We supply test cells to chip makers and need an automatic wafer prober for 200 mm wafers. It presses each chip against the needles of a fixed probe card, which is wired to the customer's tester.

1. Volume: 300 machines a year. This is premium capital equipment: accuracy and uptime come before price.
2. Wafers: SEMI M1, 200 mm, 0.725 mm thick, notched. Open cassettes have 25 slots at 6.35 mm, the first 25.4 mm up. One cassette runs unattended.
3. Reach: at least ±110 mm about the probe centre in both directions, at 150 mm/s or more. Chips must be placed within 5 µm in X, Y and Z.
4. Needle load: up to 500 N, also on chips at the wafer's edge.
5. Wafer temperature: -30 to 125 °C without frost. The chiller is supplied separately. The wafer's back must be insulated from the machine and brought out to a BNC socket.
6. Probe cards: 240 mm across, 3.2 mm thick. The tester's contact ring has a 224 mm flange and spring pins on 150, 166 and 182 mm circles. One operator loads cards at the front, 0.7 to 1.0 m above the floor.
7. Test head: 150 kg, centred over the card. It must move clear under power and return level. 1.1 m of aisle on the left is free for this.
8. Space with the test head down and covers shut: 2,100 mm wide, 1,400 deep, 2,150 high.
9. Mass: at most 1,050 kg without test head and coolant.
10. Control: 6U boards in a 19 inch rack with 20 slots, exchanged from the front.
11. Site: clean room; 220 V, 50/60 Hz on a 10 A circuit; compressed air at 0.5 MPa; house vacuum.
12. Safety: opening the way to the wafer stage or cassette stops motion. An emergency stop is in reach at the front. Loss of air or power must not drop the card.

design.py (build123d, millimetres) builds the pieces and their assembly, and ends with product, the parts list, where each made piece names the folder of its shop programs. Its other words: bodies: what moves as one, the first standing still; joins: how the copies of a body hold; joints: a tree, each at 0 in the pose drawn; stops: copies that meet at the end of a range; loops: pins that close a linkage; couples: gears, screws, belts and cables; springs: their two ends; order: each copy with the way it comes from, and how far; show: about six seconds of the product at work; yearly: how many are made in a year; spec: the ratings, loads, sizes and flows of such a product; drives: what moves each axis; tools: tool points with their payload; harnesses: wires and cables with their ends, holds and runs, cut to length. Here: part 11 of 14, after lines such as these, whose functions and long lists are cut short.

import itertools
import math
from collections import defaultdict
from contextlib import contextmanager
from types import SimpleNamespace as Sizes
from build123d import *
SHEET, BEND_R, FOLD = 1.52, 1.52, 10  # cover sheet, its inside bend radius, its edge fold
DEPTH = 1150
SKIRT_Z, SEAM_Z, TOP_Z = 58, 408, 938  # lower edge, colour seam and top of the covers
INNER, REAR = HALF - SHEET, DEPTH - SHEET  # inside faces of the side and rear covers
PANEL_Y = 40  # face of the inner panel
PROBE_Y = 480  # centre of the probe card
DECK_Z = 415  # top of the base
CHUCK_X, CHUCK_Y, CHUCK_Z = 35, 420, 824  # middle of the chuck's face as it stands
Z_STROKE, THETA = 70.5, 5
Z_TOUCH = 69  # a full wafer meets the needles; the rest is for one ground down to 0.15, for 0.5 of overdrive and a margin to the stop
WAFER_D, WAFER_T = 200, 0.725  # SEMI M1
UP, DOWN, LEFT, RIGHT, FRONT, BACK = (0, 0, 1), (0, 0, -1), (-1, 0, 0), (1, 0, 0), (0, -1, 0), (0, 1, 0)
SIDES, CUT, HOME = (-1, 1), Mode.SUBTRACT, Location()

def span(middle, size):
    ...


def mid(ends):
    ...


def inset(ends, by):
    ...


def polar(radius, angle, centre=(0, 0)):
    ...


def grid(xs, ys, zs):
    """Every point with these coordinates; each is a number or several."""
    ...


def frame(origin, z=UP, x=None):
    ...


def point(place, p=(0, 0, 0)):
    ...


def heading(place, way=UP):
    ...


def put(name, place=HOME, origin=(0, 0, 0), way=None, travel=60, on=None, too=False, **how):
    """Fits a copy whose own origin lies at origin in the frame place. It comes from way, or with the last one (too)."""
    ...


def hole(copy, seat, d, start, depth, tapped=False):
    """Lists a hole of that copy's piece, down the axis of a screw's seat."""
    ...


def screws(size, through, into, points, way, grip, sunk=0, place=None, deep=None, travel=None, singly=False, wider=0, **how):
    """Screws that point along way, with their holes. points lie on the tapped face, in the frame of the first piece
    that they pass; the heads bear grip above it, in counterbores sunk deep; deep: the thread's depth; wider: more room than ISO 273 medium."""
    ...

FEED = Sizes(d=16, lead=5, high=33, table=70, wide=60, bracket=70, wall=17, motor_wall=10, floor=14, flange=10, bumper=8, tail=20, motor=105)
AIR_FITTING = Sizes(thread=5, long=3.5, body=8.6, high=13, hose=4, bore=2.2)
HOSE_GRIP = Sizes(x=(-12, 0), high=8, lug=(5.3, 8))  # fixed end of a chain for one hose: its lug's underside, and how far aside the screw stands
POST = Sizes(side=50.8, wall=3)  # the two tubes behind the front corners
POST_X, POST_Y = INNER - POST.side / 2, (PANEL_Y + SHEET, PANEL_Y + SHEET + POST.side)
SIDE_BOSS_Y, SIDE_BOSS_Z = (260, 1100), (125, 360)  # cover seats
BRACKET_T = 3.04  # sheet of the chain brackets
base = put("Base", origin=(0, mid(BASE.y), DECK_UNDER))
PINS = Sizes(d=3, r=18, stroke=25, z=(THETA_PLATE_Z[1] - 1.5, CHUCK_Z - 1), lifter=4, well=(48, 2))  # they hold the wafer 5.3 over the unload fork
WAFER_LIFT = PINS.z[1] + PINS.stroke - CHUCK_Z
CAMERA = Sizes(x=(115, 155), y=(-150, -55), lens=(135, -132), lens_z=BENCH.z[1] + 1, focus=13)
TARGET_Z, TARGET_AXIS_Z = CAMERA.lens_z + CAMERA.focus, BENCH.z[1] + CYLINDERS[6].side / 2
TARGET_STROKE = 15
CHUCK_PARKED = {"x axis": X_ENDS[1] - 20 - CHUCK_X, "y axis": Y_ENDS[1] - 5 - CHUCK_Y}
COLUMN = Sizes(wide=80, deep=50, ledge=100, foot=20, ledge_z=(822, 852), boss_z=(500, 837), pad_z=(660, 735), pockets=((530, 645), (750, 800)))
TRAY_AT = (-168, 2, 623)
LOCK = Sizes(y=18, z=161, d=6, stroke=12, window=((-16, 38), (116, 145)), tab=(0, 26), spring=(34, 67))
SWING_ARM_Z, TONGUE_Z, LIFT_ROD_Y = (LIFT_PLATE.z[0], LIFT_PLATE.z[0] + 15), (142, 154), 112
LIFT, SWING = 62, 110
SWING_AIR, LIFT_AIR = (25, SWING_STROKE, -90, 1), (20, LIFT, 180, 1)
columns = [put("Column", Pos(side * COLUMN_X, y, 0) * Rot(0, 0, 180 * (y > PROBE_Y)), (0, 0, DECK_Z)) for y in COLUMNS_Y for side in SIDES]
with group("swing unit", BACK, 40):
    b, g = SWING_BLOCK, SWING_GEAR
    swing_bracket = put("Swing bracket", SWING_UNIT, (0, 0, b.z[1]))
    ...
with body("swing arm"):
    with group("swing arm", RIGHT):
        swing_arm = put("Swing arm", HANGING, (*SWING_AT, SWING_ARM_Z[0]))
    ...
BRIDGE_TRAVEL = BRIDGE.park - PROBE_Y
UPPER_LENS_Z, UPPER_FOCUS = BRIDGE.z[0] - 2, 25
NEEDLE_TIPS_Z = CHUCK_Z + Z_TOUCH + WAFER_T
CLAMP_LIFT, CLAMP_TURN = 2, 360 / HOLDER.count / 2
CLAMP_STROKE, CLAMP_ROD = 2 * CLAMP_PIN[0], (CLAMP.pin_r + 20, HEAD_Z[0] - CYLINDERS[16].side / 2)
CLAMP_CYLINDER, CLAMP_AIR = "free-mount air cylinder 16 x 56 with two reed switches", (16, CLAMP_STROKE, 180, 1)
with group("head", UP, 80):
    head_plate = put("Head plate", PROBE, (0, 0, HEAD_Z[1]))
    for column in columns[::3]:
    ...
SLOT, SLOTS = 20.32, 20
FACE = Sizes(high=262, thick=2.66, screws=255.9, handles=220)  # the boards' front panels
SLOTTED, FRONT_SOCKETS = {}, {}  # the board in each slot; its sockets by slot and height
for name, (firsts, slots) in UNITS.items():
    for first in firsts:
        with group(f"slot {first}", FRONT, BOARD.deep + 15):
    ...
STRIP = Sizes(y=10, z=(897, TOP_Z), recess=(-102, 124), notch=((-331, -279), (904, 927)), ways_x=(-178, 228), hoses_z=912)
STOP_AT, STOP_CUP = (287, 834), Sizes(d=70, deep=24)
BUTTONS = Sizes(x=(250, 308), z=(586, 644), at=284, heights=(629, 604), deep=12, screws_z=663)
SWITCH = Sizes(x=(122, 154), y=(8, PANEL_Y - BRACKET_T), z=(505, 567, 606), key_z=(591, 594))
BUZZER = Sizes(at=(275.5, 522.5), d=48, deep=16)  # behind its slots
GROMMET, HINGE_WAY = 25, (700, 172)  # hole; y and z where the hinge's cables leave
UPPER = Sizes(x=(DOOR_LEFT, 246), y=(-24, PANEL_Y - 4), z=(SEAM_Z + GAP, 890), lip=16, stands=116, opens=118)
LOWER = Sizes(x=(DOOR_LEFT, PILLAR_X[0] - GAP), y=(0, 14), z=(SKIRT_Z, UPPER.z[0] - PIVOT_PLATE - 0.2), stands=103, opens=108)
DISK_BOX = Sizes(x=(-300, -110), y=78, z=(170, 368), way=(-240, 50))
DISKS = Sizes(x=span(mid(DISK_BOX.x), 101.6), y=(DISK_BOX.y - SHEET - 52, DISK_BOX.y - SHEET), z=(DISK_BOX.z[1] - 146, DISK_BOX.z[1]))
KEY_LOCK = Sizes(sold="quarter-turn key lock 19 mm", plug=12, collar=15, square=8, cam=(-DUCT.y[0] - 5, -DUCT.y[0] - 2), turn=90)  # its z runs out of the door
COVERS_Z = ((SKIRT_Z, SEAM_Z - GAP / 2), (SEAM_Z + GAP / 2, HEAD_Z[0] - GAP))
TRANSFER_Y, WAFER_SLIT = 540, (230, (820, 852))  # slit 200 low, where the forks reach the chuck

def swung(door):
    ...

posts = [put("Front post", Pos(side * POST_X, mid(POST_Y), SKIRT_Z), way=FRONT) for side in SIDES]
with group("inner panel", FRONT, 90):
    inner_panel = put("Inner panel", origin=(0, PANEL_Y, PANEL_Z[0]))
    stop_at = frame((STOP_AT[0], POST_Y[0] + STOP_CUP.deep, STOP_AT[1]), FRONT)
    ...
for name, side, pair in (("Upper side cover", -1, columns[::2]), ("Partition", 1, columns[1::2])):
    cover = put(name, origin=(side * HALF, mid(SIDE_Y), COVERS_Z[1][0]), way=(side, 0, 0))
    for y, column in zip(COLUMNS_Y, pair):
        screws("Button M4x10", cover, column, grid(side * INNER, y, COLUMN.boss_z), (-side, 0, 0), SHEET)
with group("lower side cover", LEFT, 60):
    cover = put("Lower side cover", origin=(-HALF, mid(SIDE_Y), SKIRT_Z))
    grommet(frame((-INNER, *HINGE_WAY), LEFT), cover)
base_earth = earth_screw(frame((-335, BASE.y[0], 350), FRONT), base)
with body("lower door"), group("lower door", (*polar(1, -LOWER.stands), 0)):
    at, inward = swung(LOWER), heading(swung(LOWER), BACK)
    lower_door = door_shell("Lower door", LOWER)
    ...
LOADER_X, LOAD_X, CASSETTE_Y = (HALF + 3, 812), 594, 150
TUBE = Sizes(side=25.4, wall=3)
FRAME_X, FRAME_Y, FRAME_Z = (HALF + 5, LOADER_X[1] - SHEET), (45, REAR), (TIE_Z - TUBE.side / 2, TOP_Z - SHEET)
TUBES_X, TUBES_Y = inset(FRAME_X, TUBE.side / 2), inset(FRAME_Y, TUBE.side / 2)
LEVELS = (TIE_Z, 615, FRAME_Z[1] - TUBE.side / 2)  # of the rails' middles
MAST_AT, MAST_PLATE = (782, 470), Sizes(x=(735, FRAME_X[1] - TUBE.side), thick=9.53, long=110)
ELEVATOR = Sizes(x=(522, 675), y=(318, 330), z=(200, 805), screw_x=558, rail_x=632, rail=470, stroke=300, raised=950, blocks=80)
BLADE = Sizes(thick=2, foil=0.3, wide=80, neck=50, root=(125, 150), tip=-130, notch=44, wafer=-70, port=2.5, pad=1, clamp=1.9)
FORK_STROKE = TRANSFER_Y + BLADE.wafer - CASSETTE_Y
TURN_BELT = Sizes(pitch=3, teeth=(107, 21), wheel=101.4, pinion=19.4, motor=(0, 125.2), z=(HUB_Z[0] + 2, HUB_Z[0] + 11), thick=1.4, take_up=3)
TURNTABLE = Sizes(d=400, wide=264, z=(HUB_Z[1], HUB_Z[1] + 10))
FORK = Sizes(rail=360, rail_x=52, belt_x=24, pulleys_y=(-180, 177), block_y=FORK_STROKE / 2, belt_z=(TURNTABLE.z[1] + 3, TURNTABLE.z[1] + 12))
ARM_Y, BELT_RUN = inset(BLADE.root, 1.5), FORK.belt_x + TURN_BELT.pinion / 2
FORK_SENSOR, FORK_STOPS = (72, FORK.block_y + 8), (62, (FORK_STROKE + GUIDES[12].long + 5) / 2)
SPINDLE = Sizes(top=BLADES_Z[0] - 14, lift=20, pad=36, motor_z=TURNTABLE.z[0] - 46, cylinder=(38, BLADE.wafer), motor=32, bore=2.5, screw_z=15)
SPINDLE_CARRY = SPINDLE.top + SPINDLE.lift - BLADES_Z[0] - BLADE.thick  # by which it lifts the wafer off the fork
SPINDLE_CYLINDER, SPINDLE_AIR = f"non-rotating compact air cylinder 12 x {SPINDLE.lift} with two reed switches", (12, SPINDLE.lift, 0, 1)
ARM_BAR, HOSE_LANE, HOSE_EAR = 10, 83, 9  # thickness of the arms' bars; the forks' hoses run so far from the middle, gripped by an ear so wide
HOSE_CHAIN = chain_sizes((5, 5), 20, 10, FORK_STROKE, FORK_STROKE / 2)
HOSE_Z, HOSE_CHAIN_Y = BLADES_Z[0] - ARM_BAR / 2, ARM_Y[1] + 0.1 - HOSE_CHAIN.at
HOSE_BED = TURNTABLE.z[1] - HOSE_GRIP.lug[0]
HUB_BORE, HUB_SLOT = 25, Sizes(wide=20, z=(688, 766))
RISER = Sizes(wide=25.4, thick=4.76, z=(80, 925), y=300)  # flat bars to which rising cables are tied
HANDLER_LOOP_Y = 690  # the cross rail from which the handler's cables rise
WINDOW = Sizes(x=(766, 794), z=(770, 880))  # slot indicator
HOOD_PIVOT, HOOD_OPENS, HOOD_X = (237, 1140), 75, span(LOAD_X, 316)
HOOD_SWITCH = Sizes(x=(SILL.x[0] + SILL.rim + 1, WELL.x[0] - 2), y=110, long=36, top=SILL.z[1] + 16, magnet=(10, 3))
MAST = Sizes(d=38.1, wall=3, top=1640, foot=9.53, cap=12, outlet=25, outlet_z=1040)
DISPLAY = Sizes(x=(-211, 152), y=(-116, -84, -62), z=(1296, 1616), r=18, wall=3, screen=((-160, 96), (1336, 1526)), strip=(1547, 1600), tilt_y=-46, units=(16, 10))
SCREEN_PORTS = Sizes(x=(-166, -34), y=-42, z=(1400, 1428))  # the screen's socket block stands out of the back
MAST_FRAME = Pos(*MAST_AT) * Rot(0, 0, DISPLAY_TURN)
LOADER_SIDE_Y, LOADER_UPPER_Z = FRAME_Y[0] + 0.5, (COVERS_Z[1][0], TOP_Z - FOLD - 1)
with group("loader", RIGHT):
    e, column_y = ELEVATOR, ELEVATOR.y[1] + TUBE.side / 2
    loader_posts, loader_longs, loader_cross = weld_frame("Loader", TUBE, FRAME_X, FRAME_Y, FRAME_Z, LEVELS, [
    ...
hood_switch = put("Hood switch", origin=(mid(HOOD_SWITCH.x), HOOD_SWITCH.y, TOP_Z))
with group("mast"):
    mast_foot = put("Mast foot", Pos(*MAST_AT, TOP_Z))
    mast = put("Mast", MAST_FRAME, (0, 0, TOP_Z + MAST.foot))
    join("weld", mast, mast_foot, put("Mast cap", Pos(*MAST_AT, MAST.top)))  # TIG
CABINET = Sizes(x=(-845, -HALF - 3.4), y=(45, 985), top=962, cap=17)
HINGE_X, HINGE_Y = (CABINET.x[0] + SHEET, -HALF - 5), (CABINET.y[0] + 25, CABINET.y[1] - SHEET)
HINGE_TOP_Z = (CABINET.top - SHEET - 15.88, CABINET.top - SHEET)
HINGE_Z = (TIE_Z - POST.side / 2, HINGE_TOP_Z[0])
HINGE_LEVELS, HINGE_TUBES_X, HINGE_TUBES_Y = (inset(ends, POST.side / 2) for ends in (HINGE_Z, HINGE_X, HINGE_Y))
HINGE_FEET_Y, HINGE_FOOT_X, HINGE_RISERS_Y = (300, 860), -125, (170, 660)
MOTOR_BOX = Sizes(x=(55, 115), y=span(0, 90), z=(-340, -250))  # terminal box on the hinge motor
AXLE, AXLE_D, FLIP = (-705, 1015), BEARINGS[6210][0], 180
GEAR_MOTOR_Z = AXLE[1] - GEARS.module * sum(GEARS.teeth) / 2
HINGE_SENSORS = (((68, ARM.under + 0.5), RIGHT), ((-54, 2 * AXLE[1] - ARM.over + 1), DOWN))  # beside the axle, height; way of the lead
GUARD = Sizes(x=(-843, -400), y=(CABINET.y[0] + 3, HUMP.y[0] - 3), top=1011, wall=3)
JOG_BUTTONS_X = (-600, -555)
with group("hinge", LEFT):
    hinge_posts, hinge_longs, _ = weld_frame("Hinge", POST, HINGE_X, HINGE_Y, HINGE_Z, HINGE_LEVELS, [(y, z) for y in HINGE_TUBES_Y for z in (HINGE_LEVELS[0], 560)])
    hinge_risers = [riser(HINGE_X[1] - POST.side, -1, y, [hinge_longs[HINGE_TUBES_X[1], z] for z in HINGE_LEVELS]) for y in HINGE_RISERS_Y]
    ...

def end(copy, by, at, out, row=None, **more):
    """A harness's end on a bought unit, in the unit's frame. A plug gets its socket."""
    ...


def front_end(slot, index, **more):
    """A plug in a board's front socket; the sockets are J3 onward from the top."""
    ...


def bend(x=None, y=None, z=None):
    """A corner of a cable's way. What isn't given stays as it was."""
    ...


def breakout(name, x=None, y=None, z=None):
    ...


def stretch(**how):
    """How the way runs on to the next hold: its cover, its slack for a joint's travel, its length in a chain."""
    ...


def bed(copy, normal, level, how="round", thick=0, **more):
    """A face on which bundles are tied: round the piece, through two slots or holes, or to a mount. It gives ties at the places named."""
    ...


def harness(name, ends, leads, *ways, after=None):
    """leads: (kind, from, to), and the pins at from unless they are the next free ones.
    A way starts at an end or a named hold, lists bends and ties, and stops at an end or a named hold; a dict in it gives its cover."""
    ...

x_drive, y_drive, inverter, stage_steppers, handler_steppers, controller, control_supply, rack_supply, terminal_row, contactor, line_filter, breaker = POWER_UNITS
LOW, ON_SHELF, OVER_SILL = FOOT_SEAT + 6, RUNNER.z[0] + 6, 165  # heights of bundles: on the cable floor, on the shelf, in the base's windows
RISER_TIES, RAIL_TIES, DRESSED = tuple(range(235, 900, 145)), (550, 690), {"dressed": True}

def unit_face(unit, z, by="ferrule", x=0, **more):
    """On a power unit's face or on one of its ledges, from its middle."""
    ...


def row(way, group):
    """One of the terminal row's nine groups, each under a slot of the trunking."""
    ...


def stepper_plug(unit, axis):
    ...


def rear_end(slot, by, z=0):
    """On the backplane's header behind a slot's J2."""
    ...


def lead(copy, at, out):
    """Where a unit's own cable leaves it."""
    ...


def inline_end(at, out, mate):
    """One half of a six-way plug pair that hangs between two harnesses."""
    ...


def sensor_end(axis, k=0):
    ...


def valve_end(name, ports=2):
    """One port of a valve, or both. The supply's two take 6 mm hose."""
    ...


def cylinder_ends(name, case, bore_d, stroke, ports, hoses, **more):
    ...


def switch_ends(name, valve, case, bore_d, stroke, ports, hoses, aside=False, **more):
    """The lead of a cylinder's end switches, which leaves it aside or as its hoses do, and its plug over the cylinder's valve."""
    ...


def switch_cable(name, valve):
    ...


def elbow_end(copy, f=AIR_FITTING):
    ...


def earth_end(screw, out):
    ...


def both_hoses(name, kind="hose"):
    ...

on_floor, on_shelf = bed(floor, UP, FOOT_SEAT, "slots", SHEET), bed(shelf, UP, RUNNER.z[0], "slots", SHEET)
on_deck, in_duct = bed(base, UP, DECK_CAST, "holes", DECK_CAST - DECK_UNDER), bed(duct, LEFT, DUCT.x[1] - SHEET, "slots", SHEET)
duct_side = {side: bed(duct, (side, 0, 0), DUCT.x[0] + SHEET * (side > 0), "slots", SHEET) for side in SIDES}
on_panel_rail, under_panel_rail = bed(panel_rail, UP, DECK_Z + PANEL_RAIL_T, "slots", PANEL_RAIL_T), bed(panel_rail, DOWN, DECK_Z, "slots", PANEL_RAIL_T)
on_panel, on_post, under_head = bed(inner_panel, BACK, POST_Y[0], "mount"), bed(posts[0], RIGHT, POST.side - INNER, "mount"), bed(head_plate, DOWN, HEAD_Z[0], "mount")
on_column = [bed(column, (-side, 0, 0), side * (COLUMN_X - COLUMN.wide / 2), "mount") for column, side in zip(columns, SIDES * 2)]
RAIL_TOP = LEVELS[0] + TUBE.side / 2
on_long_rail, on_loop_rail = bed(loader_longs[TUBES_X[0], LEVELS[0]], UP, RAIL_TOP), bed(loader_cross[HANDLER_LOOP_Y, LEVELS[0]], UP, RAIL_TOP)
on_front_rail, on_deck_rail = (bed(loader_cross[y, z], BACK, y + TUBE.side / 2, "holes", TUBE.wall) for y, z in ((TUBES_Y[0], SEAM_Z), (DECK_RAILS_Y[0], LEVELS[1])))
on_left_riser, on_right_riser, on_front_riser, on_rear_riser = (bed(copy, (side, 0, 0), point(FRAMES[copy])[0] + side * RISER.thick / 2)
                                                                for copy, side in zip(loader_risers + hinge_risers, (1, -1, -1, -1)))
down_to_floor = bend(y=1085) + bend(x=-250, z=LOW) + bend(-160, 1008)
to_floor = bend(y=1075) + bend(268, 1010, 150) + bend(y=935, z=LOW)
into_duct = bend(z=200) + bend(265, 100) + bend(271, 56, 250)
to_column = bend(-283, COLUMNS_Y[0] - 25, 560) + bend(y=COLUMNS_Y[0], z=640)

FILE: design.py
harness("Card changer", {"swing": valve_end("changer swing"), "lift": valve_end("changer lift"), "slot 14": front_end(14, 0),
                         **cylinder_ends("swing", swing_cylinder, *SWING_AIR), **cylinder_ends("lift", lift_cylinder, *LIFT_AIR),
                         **switch_ends("swing", "changer swing", swing_cylinder, *SWING_AIR), **switch_ends("lift", "changer lift", lift_cylinder, *LIFT_AIR, aside=True),
                         **{f"sensor {k}": end(f"Tray sensor-{k + 1}", "JST PH 3", (-13, 32, 0), BACK, UP, keyed="by its length") for k in range(3)}},
        [*both_hoses("swing"), *both_hoses("lift"), switch_cable("swing", "changer swing"), switch_cable("lift", "changer lift"), *((f"tray {k}", "slot 14", f"sensor {k}") for k in range(3))],
        ["lift", into_duct, in_duct("duct", z=300), in_duct(z=370), bend(z=405), bend(264, 76, 445), bend(215, z=423), on_panel_rail("rail", x=(180, 45, -88)), bend(x=-250), to_column, on_column[0]("column", z=700),
         stretch(slack=12), bend(z=800), bend(-285, 235, 812), bend(x=-245, z=770), bed(swing_arm, UP, TRAY_AT[2] + SWING_ARM_Z[1], "holes", 15)("arm", y=175), bend(y=155), bend(-225, 135, 785), "lift out"],
        ["arm", bend(y=155), bend(-225, 125, 785), "lift in"], ["arm", bend(y=152), bend(-280, 135, 768), bend(-280, 102, 727), bend(x=-240), "lift switches"],
        *([name, into_duct, "duct"] for name in ("swing", "swing input", "lift input")),
        ["rail", bend(x=-235), bend(y=215), on_deck("deck", x=-300), bend(x=-345), bend(y=235, z=616), "swing in"], ["deck", bend(x=-340), bend(y=235, z=616), "swing out"],
        ["deck", bend(x=-335), bend(-320, 235, 616), "swing switches"],
        ["slot 14", {"cover": "grey sleeve"}, bend(y=138), bend(z=ON_SHELF), on_shelf(x=(-40, -150, -250)), bend(x=-292), bend(y=60, z=330), bend(z=450), to_column, "column"],
        ["arm", {"cover": "grey sleeve"}, stretch(slack=14), bend(y=115), bend(-290, 85, 775), breakout("sensors", y=66)], *(["sensors", bend(y=52), f"sensor {k}"] for k in range(3)))
into_duct = bend(z=225) + bend(260, 115) + bend(240, 55, 275)
on_right_post, in_strip = bed(posts[1], LEFT, INNER - POST.side, "mount"), bed(inner_panel, FRONT, PANEL_Y, "slots", SHEET, after=inner_panel)

harness("Card clamp", {"turn": valve_end("clamp rod"), "lift": valve_end("clamp lift", 1), **cylinder_ends("turn", clamp_cylinder, *CLAMP_AIR), **switch_ends("turn", "clamp rod", clamp_cylinder, *CLAMP_AIR),
                       "chamber": end(clamp_nipple, "fitting", (0, 0, AIR_FITTING.high), UP)}, [*both_hoses("turn"), switch_cable("turn", "clamp rod"), ("hose", "lift", "chamber")],
        ["lift", into_duct, duct_side[1]("duct", z=320), duct_side[1](z=378), bend(z=455), bend(305, 78, 485), bend(x=324, z=560), on_right_post(z=(630, 775)),
         bend(z=STRIP.hoses_z), bend(275, 62), bend(212, 35), in_strip(x=150), stretch(cover="sleeve"), in_strip(x=-122), bend(x=-165), bend(-215, 75),
         under_head("head", y=(220, 400)), bend(y=440), bend(y=PROBE_Y, z=902), "chamber"], ["turn", into_duct, "duct"], ["turn input", into_duct, "duct"],
        ["head", bend(y=430), bend(-235, 480), under_head(y=590), bend(y=731), under_head("rear", x=-120), "turn in"], ["rear", "turn out"], ["rear", "turn switches"])

# ------------------------------------------------------------------------ buttons, door and the cables in front of the rack
INTERLOCK_WAY = (mid(SWITCH.x), SWITCH.y[1], 530)
for copy in (switch_plate, inner_panel):
    hole(copy, frame(INTERLOCK_WAY, FRONT), 10, 0, BRACKET_T + SHEET)
harness("Safety circuit", {"row": row(DOWN, 7), "door": lead(interlock, INTERLOCK_WAY, BACK), "stop": end(stop_button, "solder", (0, -10, -20), FRONT, RIGHT, pitch=3),
                           **{name: end(button, "solder", (0, 0, -28), DOWN, RIGHT, pitch=3) for name, button in zip(("on", "off"), power_buttons)}},
        [(name, "row", name) for name in ("stop", "off", "on", "door")],
        ["row", bend(z=95), bend(110, 955, LOW), on_floor(x=165), bend(x=222), on_floor(y=(860, 720, 580, 440)), bend(y=380), bend(228, 260, 210), bend(y=150), bend(220, 70, 215), bend(228, 44, 275), duct_side[-1](z=350), bend(z=375), bend(208, 60, 415), bend(z=470),
         on_panel("panel", z=505), bend(z=545), bend(175, 90, 560), bend(x=INTERLOCK_WAY[0], z=INTERLOCK_WAY[2]), "door"],
        *(["panel", bend(z=550), bend(225, 108, z), name] for name, z in zip(("on", "off"), BUTTONS.heights)), ["panel", on_panel(z=650), bend(z=695), bend(STOP_AT[0], 85.5, 765), "stop"])
harness("Buzzer", {"slot 15": front_end(15, 1), "buzzer": lead(buzzer, (BUZZER.at[0], POST_Y[0] + 12, BUZZER.at[1] - BUZZER.d / 2), DOWN)}, [("buzzer", "slot 15", "buzzer")],
        ["slot 15", {"cover": "sleeve"}, bend(y=140), bend(z=ON_SHELF), on_shelf(x=(95, 175)), bend(x=215), bend(262, 80, 200), bend(274, 44, 260), in_duct(z=335), bend(z=385), bend(y=54, z=405), "buzzer"])
harness("Ribbon", {"slot 12": front_end(12, 0, exit=RIGHT), "slot 14": front_end(14, 1, exit=LEFT)}, [("ribbon", "slot 12", "slot 14")], ["slot 12", stretch(slack=4), "slot 14"])
harness("Controller port", {"slot 3": front_end(3, 1, keyed="by its port label"), "controller": unit_face(controller, -15, "pluggable 3.81 5")}, [("serial", "slot 3", "controller", 2, 3, 4, 5, 7)],
        ["slot 3", bend(y=153), bend(z=ON_SHELF), on_shelf(x=(-120, 20, 150)), bend(x=235), bend(y=200, z=OVER_SILL), bend(y=270), bend(y=360, z=LOW), on_floor(y=(425, 565, 705, 845)), bend(y=982),
         on_floor(x=(170, 90)), bend(x=45), bend(26.5, 1045, 130), bend(y=1065, z=302), "controller"])
door_at, door_left = swung(LOWER), heading(swung(LOWER), LEFT)
harness("Disks", {"slot 2": front_end(2, 2, fitted_in_place=True), "disks": end(disks, "lead", (*DISK_BOX.way, DISKS.z[0]), DOWN)}, [("disks", "slot 2", "disks")],
        ["slot 2", bend(y=135), bend(-255, 140, 290), bend(x=-328), bend(-323, 62, 265), on_post(z=200), stretch(slack=10), bend(z=95), bend(*point(door_at, (*DISK_BOX.way, 95))), "disks"])
harness("Door earth", {"base": earth_end(base_earth, DOWN), "door": earth_end(door_earth, door_left)}, [("earth", "base", "door")],
        ["base", bend(z=315), bend(-326, 130, 376), on_post(y=62), stretch(slack=22), bend(y=15), bend(-340, -20), "door"])

# ------------------------------------------------------------------------ loader
elevator_rail = loader_cross[ELEVATOR.y[1] + TUBE.side / 2, LEVELS[0]]
behind_elevator = bed(elevator, BACK, ELEVATOR.y[1], "holes", 12)
harness("Elevator", {"plug": stepper_plug(stage_steppers, 3), "elevator": lead(elevator_motor[0], (ELEVATOR.screw_x - 30, ELEVATOR.y[0] - FEED.high, 260), LEFT),
                     "low limit": sensor_end("Elevator"), "high limit": sensor_end("Elevator", 1)},
        [("braked", "plug", "elevator"), ("limit", "plug", "low limit"), ("limit", "plug", "high limit")],
        ["plug", bend(y=1070), bend(-60, 1028, LOW), on_floor(x=(10, 130, 230)), bend(x=305), on_floor(y=(935, 815)), bend(y=770), bend(y=665, z=OVER_SILL), bend(x=409), bend(y=600, z=106),
         on_long_rail(y=(545, 436)), bend(y=343), bed(elevator_rail, UP, RAIL_TOP)("rail", x=465), bend(x=505), bend(468, 285, 260), "elevator"],
        ["rail", bend(x=595), bend(y=334, z=170), behind_elevator("column", z=(220, 410)), bend(z=430), bend(580, 348, 468), bend(y=314.5), "low limit"],
        ["column", behind_elevator(z=540), bend(z=570), bend(580, 362, 598), bend(z=640), bend(580, 348, 722), bend(y=314.5), "high limit"])
under_turntable, down_to_floor = bed(turntable, DOWN, TURNTABLE.z[0], "holes", 10), bend(y=1065) + bend(-10, 1048, LOW)
to_loader = bend(z=180) + bend(397, 160) + bend(y=235, z=106)
harness("Turntable drive", {"plug": stepper_plug(handler_steppers, 0), "turntable": lead(turn_motor[0], (LOAD_X - 21, TRANSFER_Y + TURN_BELT.motor[1], 590), LEFT), "home": sensor_end("Turntable")},
        [("stepper", "plug", "turntable"), ("limit", "plug", "home")],
        ["plug", bend(y=1080), bend(z=200), bend(-45, 1036, LOW + 14), bend(x=40), on_floor(x=(105, 190), y=1038), bend(x=316), stretch(slack=-5), on_floor(y=(965, 840)), bend(y=795), bend(y=700, z=OVER_SILL + 45), bend(x=430),
         bend(505, 665, 450), breakout("deck", z=540), bend(z=590), "turntable"],
        ["deck", bend(z=LEVELS[1]), bend(y=475), on_deck_rail(x=RAIL_TIES[0]), bend(x=575), bend(590, 478, 590), bend(570, 400), bend(555, 343, 634),
         bed(loader_cross[ELEVATOR.y[1] + TUBE.side / 2, LEVELS[1]], UP, LEVELS[1] + TUBE.side / 2, "holes", TUBE.wall)(x=598), bend(x=624), bend(y=333.5, z=690), "home"])
handler_ends = {**{f"{name} plug": stepper_plug(handler_steppers, k) for k, name in enumerate(("load", "unload", "spindle"), 1)}, "slot 14": rear_end(14, "Dupont 2x2", 12),
                "spindle": end(spindle_motor[0], "lead", (-14, 0, -18), LEFT), "edge sensor": end(edge_sensor, "JST PH 4", (-120, BLADE.wafer + 11, 798), BACK, fitted_in_place=True),
                "lift": valve_end("spindle lift"), **cylinder_ends("lift", spindle_cylinder, *SPINDLE_AIR, after=spindle_cylinder[0]), "spindle valve": valve_end("spindle", 1), "spindle elbow": elbow_end(spindle_elbow),
                **switch_ends("lift", "spindle lift", spindle_cylinder, *SPINDLE_AIR, after=spindle_cylinder[0])}
handler_leads = [("stepper", "spindle plug", "spindle"), ("edge", "slot 14", "edge sensor"),
                 *both_hoses("lift"), switch_cable("lift", "spindle lift"), ("hose", "spindle valve", "spindle elbow")]
handler_ways = [
    ["spindle plug", down_to_floor, on_floor("bay", x=80), on_floor(x=215), bend(x=327), on_floor(y=(950, 860)), bend(y=820), bend(y=730, z=OVER_SILL + 20), bend(410, HANDLER_LOOP_Y), bend(x=455, z=110),
     on_loop_rail("rail", x=520), stretch(slack=15), bend(x=LOAD_X), bend(y=TRANSFER_Y, z=380), bed(hub, FRONT, TRANSFER_Y + HUB_BORE / 2)("hub", z=705)],
    *([f"{name} plug", down_to_floor, "bay"] for name in ("load", "unload")),
    ["slot 14", bend(y=478), bend(x=80, z=LOW), on_floor(y=(550, 640)), bend(y=705), bend(x=125, z=88), bend(x=205), bend(300, 700, OVER_SILL + 20), bend(410, HANDLER_LOOP_Y), bend(x=455, z=110), "rail"],
    ["lift", to_loader, on_long_rail("hoses", y=275), on_long_rail(y=(455, 570)), bend(y=HANDLER_LOOP_Y), "rail"], ["spindle valve", to_loader, "hoses"], ["lift input", to_loader, "hoses"]]
for side, fork in zip(SIDES, forks):
    name, across, branch, ear_y = fork.name, lambda x: LOAD_X + side * x, f"{fork.name} side", mid(ARM_Y) + 5 * (side > 0)
    grips = [bed(copy, UP, 0, "grip")(None, across(HOSE_LANE), TRANSFER_Y + y, z)
             for copy, y, z in ((fork.chain, HOSE_CHAIN_Y + mid(HOSE_GRIP.x), HOSE_BED + HOSE_CHAIN.high / 2), (fork.arm, ear_y, HOSE_Z))]
    to_elbow = bend(y=TRANSFER_Y + 98) + bend(across(50)) + bend(across(35), TRANSFER_Y + 118)
    if side > 0:  # round the outside of the arm, clear of the other fork's wafer
        to_elbow = (bend(y=TRANSFER_Y + 135) + bend(y=TRANSFER_Y + 116) + bend(across(122), z=818) + bed(fork.arm, RIGHT, across(WAFER_D / 2 + 15), "mount")(y=TRANSFER_Y + mid(ARM_Y))
                    + bend(y=TRANSFER_Y + 170) + bend(z=862) + bend(across(80), TRANSFER_Y + 162) + bend(across(45), TRANSFER_Y + 157, 848))
    handler_ends |= {name: lead(fork.motor, (across(FORK.belt_x + 21), TRANSFER_Y + FORK.pulleys_y[1], 745), (side, 0, 0)), f"{name} home": sensor_end(name),
                     f"{name} valve": valve_end(f"{name} fork", 1), f"{name} fork": elbow_end(fork_elbows[side > 0])}
    handler_leads += [("stepper", f"{name} plug", name), ("limit", f"{name} plug", f"{name} home"), ("hose", f"{name} valve", f"{name} fork")]
    handler_ways += [
        [f"{name} valve", to_loader, "hoses"], ["hub", bend(y=TRANSFER_Y, z=748), breakout(branch, x=across(45))],
        [branch, bend(x=across(67)), bend(y=TRANSFER_Y + 45, z=771), under_turntable(f"{name} tie", y=TRANSFER_Y + 75), bend(y=TRANSFER_Y + 100), bend(across(85), TRANSFER_Y + FORK.pulleys_y[1], 745), name],
        [f"{name} tie", bend(y=TRANSFER_Y + 90), bend(across(FORK_SENSOR[0]), TRANSFER_Y + 108, 758), bend(y=TRANSFER_Y + 132), f"{name} home"],
        [branch, bend(x=across(HOSE_LANE)), bend(y=TRANSFER_Y - 56), bend(z=783), grips[0],
         stretch(chain=True, length=2 * HOSE_CHAIN.bend + math.pi * HOSE_CHAIN.r - mid(HOSE_GRIP.x) - ear_y + HOSE_CHAIN_Y), grips[1],
         to_elbow, f"{name} fork"]]
handler_ways += [["load side", stretch(slack=8), bend(x=LOAD_X - x), bend(y=TRANSFER_Y + BLADE.wafer, z=z), name] for name, x, z in (("spindle", 70, 711), ("spindle elbow", 78, 689))]
handler_ways += [["load side", bend(x=LOAD_X - 120), bend(y=TRANSFER_Y - 38), "edge sensor"],
                 *(["unload side", bend(x=LOAD_X + 72), bend(y=TRANSFER_Y - 35, z=705), f"lift {way}"] for way in ("out", "in", "switches"))]
harness("Handler", handler_ends, handler_leads, *handler_ways)
TOWER_PAIR = (776, 385, 870)  # the tower's own lead is threaded down the mast and plugged under it
harness("Loader signals", {"slot 14": rear_end(14, "Dupont 2x6", 32), "row": row(DOWN, 5), "hood": lead(hood_switch, (mid(HOOD_SWITCH.x), HOOD_SWITCH.y, TOP_Z), DOWN),
                           "receiver": lead("Mapping sensor-1", (FRAME_X[0] + TUBE.side + 6, CASSETTE_Y + 90, 890), BACK),
                           "emitter": lead("Mapping sensor-2", (FRAME_X[1] - TUBE.side - 6, CASSETTE_Y + 90, 890), BACK), "tower": inline_end(TOWER_PAIR, FRONT, "Lamp tower.plug")},
        [("mapping", "slot 14", "receiver"), ("light", "slot 14", "emitter"), ("tower", "slot 14", "tower"), ("hood", "row", "hood")],
        ["slot 14", bend(y=447), bend(x=130, z=LOW + 16), bend(x=280), bend(340, 440, OVER_SILL), breakout("window", x=400), bend(x=440), bend(470, 351, 106),
         bed(elevator_rail, UP, RAIL_TOP)(x=(508, 700)), bend(x=750), bend(776, RISER.y + 8, 150), on_right_riser("right", z=RISER_TIES), bend(z=TOWER_PAIR[2]), "tower"],
        ["right", bend(z=835), bend(x=760, z=885), bend(779, 275, 890), "emitter"], ["window", bend(x=424), bend(y=RISER.y), on_left_riser("left", z=RISER_TIES), bend(z=890), "receiver"],
        ["left", bend(z=860), bend(y=280, z=905), bend(TUBES_X[0], 250, 909), bed(loader_longs[TUBES_X[0], LEVELS[2]], DOWN, LEVELS[2] - TUBE.side / 2, "holes", TUBE.wall)(y=165),
         bend(y=130), bend(mid(HOOD_SWITCH.x), HOOD_SWITCH.y), "hood"],
        ["row", bend(z=LOW), bend(-18, 895), on_floor(y=(845, 730, 600)), bend(y=508), bend(x=60, z=LOW + 20), bend(x=215), bend(340, 440, OVER_SILL), stretch(slack=-2), "window"])
harness("Lamp tower", {"plug": inline_end(TOWER_PAIR, BACK, "Loader signals.tower"), "tower": end("Tower foot-1", "lead", (0, 0, 0), DOWN)}, [("tower", "plug", "tower")],
        ["plug", stretch(slack=-2), bend(y=MAST_AT[1] + 9), bend(z=960), bend(MAST_AT[0], z=1100), bend(y=MAST_AT[1], z=1500), "tower"])
on_mast = bed(mast, LEFT, MAST_AT[0] - MAST.d / 2)
screen_ports = {name: end("Touch screen-1", plug, (SCREEN_PORTS.x[0] + x, SCREEN_PORTS.y - 9, SCREEN_PORTS.z[0]), DOWN, RIGHT, fitted_in_place=True, keyed="one male, one female")
                for name, plug, x in (("video", "D-sub 15", 26), ("touch", "D-sub 9", 70), ("status", "D-sub 9", 110))}
onto_shelf, bare = bend(y=135) + bend(-195, 114, ON_SHELF), stretch(cover="ties")
harness("Display", {**{f"port {k + 1}": front_end(2, k, keyed="by its port label") for k in (0, 1)}, **screen_ports,
                    "slot 6": end(SLOTTED[5], "D-sub 15", (SLOT, -FACE.thick - 6, 15), FRONT, UP, socket=False)},
        [("touch", "port 1", "touch", 2, 3, 4, 5, 7, 9), ("status", "port 2", "status", 2, 3, 4, 5, 7, 18), ("video", "slot 6", "video")],
        ["slot 6", bend(y=130), bend(y=114, z=ON_SHELF), on_shelf("shelf", x=-255), bare, bend(x=-315), bend(-320, 80, 230), on_post(z=330), bare, bend(z=402), under_panel_rail(x=(-70, 60, 165)), bend(x=195),
         bend(255, 84, 382), bend(315, 125), bend(x=420), bend(470, 78, SEAM_Z), on_front_rail(x=RAIL_TIES), bend(x=773), bend(y=RISER.y - 6), on_right_riser(z=(500, 645, 790)), bare, bend(z=895), bend(y=MAST_AT[1] - 3),
         bend(z=950), bend(788, z=1015), bend(742, 464, 1065), bend(756, MAST_AT[1], 1130), on_mast("mast", z=1170), stretch(slack=30), bend(z=1230), bend(660, 402, 1300), "video"],
        ["port 1", onto_shelf, "shelf"], ["port 2", onto_shelf, "shelf"],
        *(["mast", stretch(slack=slack), bend(z=1230), bend(*point(screen_ports[name].place)[:2], 1300), name] for name, slack in (("touch", 22), ("status", 26))))
harness("Status display", {name: end(f"{name}-1", "JST PH 4", (60, DISPLAY.y[0] + DISPLAY.wall + deep, z), BACK, RIGHT)
                           for name, deep, z in zip(("Touch screen", "Status display"), DISPLAY.units, (DISPLAY.screen[1][1] - 15, DISPLAY.strip[0] + 15))},
        [("panel", "Touch screen", "Status display")], ["Touch screen", DRESSED, bend(*point(MAST_FRAME, (60, -78, DISPLAY.screen[1][1] - 15))), "Status display"], after="Status display-1")
on_corner_post = bed(loader_posts[TUBES_X[1], TUBES_Y[0]], LEFT, FRAME_X[1] - TUBE.side, "holes", TUBE.wall)
harness("Slot indicator", {"slot 15": front_end(15, 0), "indicator": lead("Slot indicator-1", (WINDOW.x[0] + 7, 10, WINDOW.z[0] + 15), BACK)},
        [("indicator", "slot 15", "indicator", 2, 3, 5, 7, 8, 9)],
        ["slot 15", bend(y=124), bend(z=ON_SHELF), on_shelf(x=125), bend(x=190), bend(245, 128, 205), bend(x=420), bend(465, TUBES_Y[0], 105),
         bed(loader_cross[TUBES_Y[0], LEVELS[0]], UP, RAIL_TOP)(x=(530, 620, 710)), bend(x=782), on_corner_post(z=(190, 320)), bend(z=350), bend(y=76, z=390), bend(z=426),
         bend(y=TUBES_Y[0], z=466), on_corner_post(z=(530, 670)),
         bend(z=720), bend(773, 58, 785), "indicator"])

# ------------------------------------------------------------------------ test head hinge
down_way, open_way = (point(sensor_end("Hinge", k).place, (0, 0, 17))[:2] for k in (0, 1))
for copy, place in itertools.product((cap, top_plate), (down_way, open_way)):
    hole(copy, Pos(*place, CABINET.top), 12, 0, CABINET.top - HINGE_TOP_Z[0])
to_floor = bend(y=1075) + bend(x=-190, z=LOW + 14) + bend(y=960)
harness("Hinge", {"power": unit_face(inverter, -20, "Mini-Fit 2x3", -15, fitted_in_place=True), "control": unit_face(inverter, -20, "Micro-Fit 2x7", 15, fitted_in_place=True),
                  "hinge": end(hinge_motor[0], "lead", (MOTOR_BOX.x[1], 0, mid(MOTOR_BOX.z)), RIGHT), "down limit": sensor_end("Hinge"), "open limit": sensor_end("Hinge", 1),
                  **{name: end(button, "solder", (0, 0, -28), DOWN, RIGHT, pitch=3) for name, button in zip(("raise", "lower"), jog_buttons)}},
        [("hinge", "power", "hinge"), ("limit", "control", "down limit"), ("limit", "control", "open limit"), ("jog", "control", "raise"), ("jog", "control", "lower")],
        ["power", to_floor, on_floor("bay", y=830), bend(y=745), bend(-200, *HINGE_WAY), bend(x=-460), bend(-452, HINGE_RISERS_Y[1], 270), on_rear_riser("low", z=330),
         on_rear_riser("high", z=(480, 630)), bend(z=700), bend(-500, 545, GEAR_MOTOR_Z), "hinge"], ["control", to_floor, "bay"],
        ["high", on_rear_riser(z=(730, 830)), bend(z=880), bend(-500, 772, 935), bed(top_plate, DOWN, HINGE_TOP_Z[0], "mount")("top", x=-550), bend(x=-580), bend(-600, 790, 915), bend(*down_way, 925), bend(z=HINGE_SENSORS[0][0][1]), "down limit"],
        ["top", bend(x=-730), bend(-765, 780, 924), bend(*open_way, 924), "open limit"],
        ["low", bend(z=380), bend(y=590), bend(-415, z=118), bed(hinge_longs[HINGE_TUBES_X[1], HINGE_LEVELS[0]], UP, HINGE_Z[0] + POST.side, "holes", POST.wall)(y=(520, 380, 240)),
         bend(y=215), bend(-452, 195, 145), bend(-450, HINGE_RISERS_Y[0], 190), on_front_riser("front", z=RISER_TIES)],
        *(["front", bend(z=860), bend(x, mid(GUARD.y), 880), name] for x, name in zip(JOG_BUTTONS_X, ("raise", "lower"))))

# ======================================================================== the covers that close over the wiring
cover = put("Upper rear cover", origin=(0, DEPTH, COVERS_Z[1][0]), way=BACK)
for side, column in zip(SIDES, columns[2:]):
    screws("Button M6x12", cover, column, grid(side * POST_X, REAR, (DECK_Z + COLUMN.foot / 2, mid(COLUMN.ledge_z))), FRONT, SHEET, deep=15)
screws("Button M6x12", put("Lower rear cover", origin=(0, DEPTH, SKIRT_Z), way=BACK), base, grid(span(0, 696), REAR, SIDE_BOSS_Z), FRONT, SHEET)
for name, z in (("Loader lower side", COVERS_Z[0]), ("Loader upper side", LOADER_UPPER_Z)):
    cover = put(name, origin=(LOADER_X[1], DEPTH, z[0]), way=(*polar(1, 45), 0))
    for y in TUBES_Y:
        screws("Button M4x8", cover, loader_posts[TUBES_X[1], y], grid(FRAME_X[1], y, inset(z, 95)), LEFT, SHEET)
    screws("Button M4x8", cover, loader_posts[TUBES_X[0], TUBES_Y[1]], grid(TUBES_X[0], REAR, inset(z, 110)), FRONT, SHEET)
cover = put("Cabinet side", origin=(CABINET.x[0], CABINET.y[1], SKIRT_Z), way=(*polar(1, 135), 0))
for y in HINGE_TUBES_Y:
    screws("Button M4x8", cover, hinge_posts[HINGE_TUBES_X[0], y], grid(HINGE_X[0], y, (200, 800)), RIGHT, SHEET)
screws("Button M4x8", cover, hinge_posts[HINGE_TUBES_X[1], HINGE_TUBES_Y[1]], grid(HINGE_TUBES_X[1], HINGE_Y[1], (200, 800)), FRONT, SHEET)

# ======================================================================== the machine at work
CHIP, CONTACT_LIFT = 12, 1  # step from chip to chip; how far the chuck drops for it
OVERDRIVE = 0.05  # past first touch, so that the needles scrub the pads


def chuck_at(x, y):
    return {"x axis": x - CHUCK_X, "y axis": y - CHUCK_Y}


# Z at which both cameras see the target, the upper one the wafer, and the lower one the needle tips: 5, 6.3 and 67.7 of its 70.5.
Z_MATCH, Z_ALIGN, Z_NEEDLES = UPPER_LENS_Z - UPPER_FOCUS - TARGET_Z, UPPER_LENS_Z - UPPER_FOCUS - CHUCK_Z - WAFER_T, NEEDLE_TIPS_Z - TARGET_Z
CARD_CHANGE = [
    (0.1, {"tray lock": LOCK.stroke}), (0.6, {"tray": 90, "test head": FLIP / 2, "hood": HOOD_OPENS, "elevator axis": ELEVATOR.stroke - lowered, **CHUCK_PARKED}),
    (0.1, {"tray lock": 0}), (0.4, {"changer swing": SWING}), (0.2, {"changer lift": LIFT}), (0.1, {"clamp lift": -CLAMP_LIFT}),
    (0.2, {"clamp rod": CLAMP_STROKE}), (0.2, {"clamp rod": 0}), (0.1, {"clamp lift": 0}), (0.2, {"changer lift": 0}),
    (0.6, {"changer swing": 0, "test head": 0, "hood": 0, "elevator axis": 0}), (0.1, {"tray lock": LOCK.stroke})]
LOADING = [
    (0.3, {"load fork": FORK_STROKE, "tray": 0}), (0.3, {"load fork": 0, "tray lock": 0}), (0.1, {"spindle lift": SPINDLE.lift - SPINDLE_CARRY}),
    (0.2, {"spindle lift": SPINDLE.lift, "next wafer": SPINDLE_CARRY, "spindle": 90}), (0.1, {"spindle lift": 0, "next wafer": 0}),
    (0.3, {"turntable": 90, "lift pins": PINS.stroke - WAFER_LIFT, **chuck_at(LOAD_X + BLADE.wafer - FORK_STROKE, TRANSFER_Y)}),
    (0.1, {"lift pins": PINS.stroke, "wafer": WAFER_LIFT}), (0.3, {"unload fork": FORK_STROKE}), (0.3, {"unload fork": 0}), (0.1, {"lift pins": 0, "wafer": 0})]
ALIGNING = [
    (0.4, {"bridge": BRIDGE_TRAVEL, "target": TARGET_STROKE, "z axis": Z_MATCH, **chuck_at(-CAMERA.lens[0], PROBE_Y - CAMERA.lens[1])}),
    (0.3, {"bridge": 0, "target": 0}), (0.2, {"z axis": Z_NEEDLES}), (0.2, {"z axis": Z_ALIGN, "theta": THETA}),
    (0.2, {"theta": 0, **chuck_at(0, PROBE_Y)}), (0.2, {"z axis": Z_TOUCH + OVERDRIVE})]
PROBING = [step for column, row in ((1, 0), (1, 1)) for step in (
    (0.1, {"z axis": Z_TOUCH - CONTACT_LIFT}), (0.1, chuck_at(column * CHIP, PROBE_Y + row * CHIP)), (0.1, {"z axis": Z_TOUCH + OVERDRIVE}))]
CLOSING = [(0.5, {"z axis": 0, "upper door": UPPER.stands, "lower door": LOWER.stands}), (0.1, {"door lock": KEY_LOCK.turn})]
SHOW = [{"move": move, "seconds": seconds} for seconds, move in CARD_CHANGE + LOADING + ALIGNING + PROBING + CLOSING]
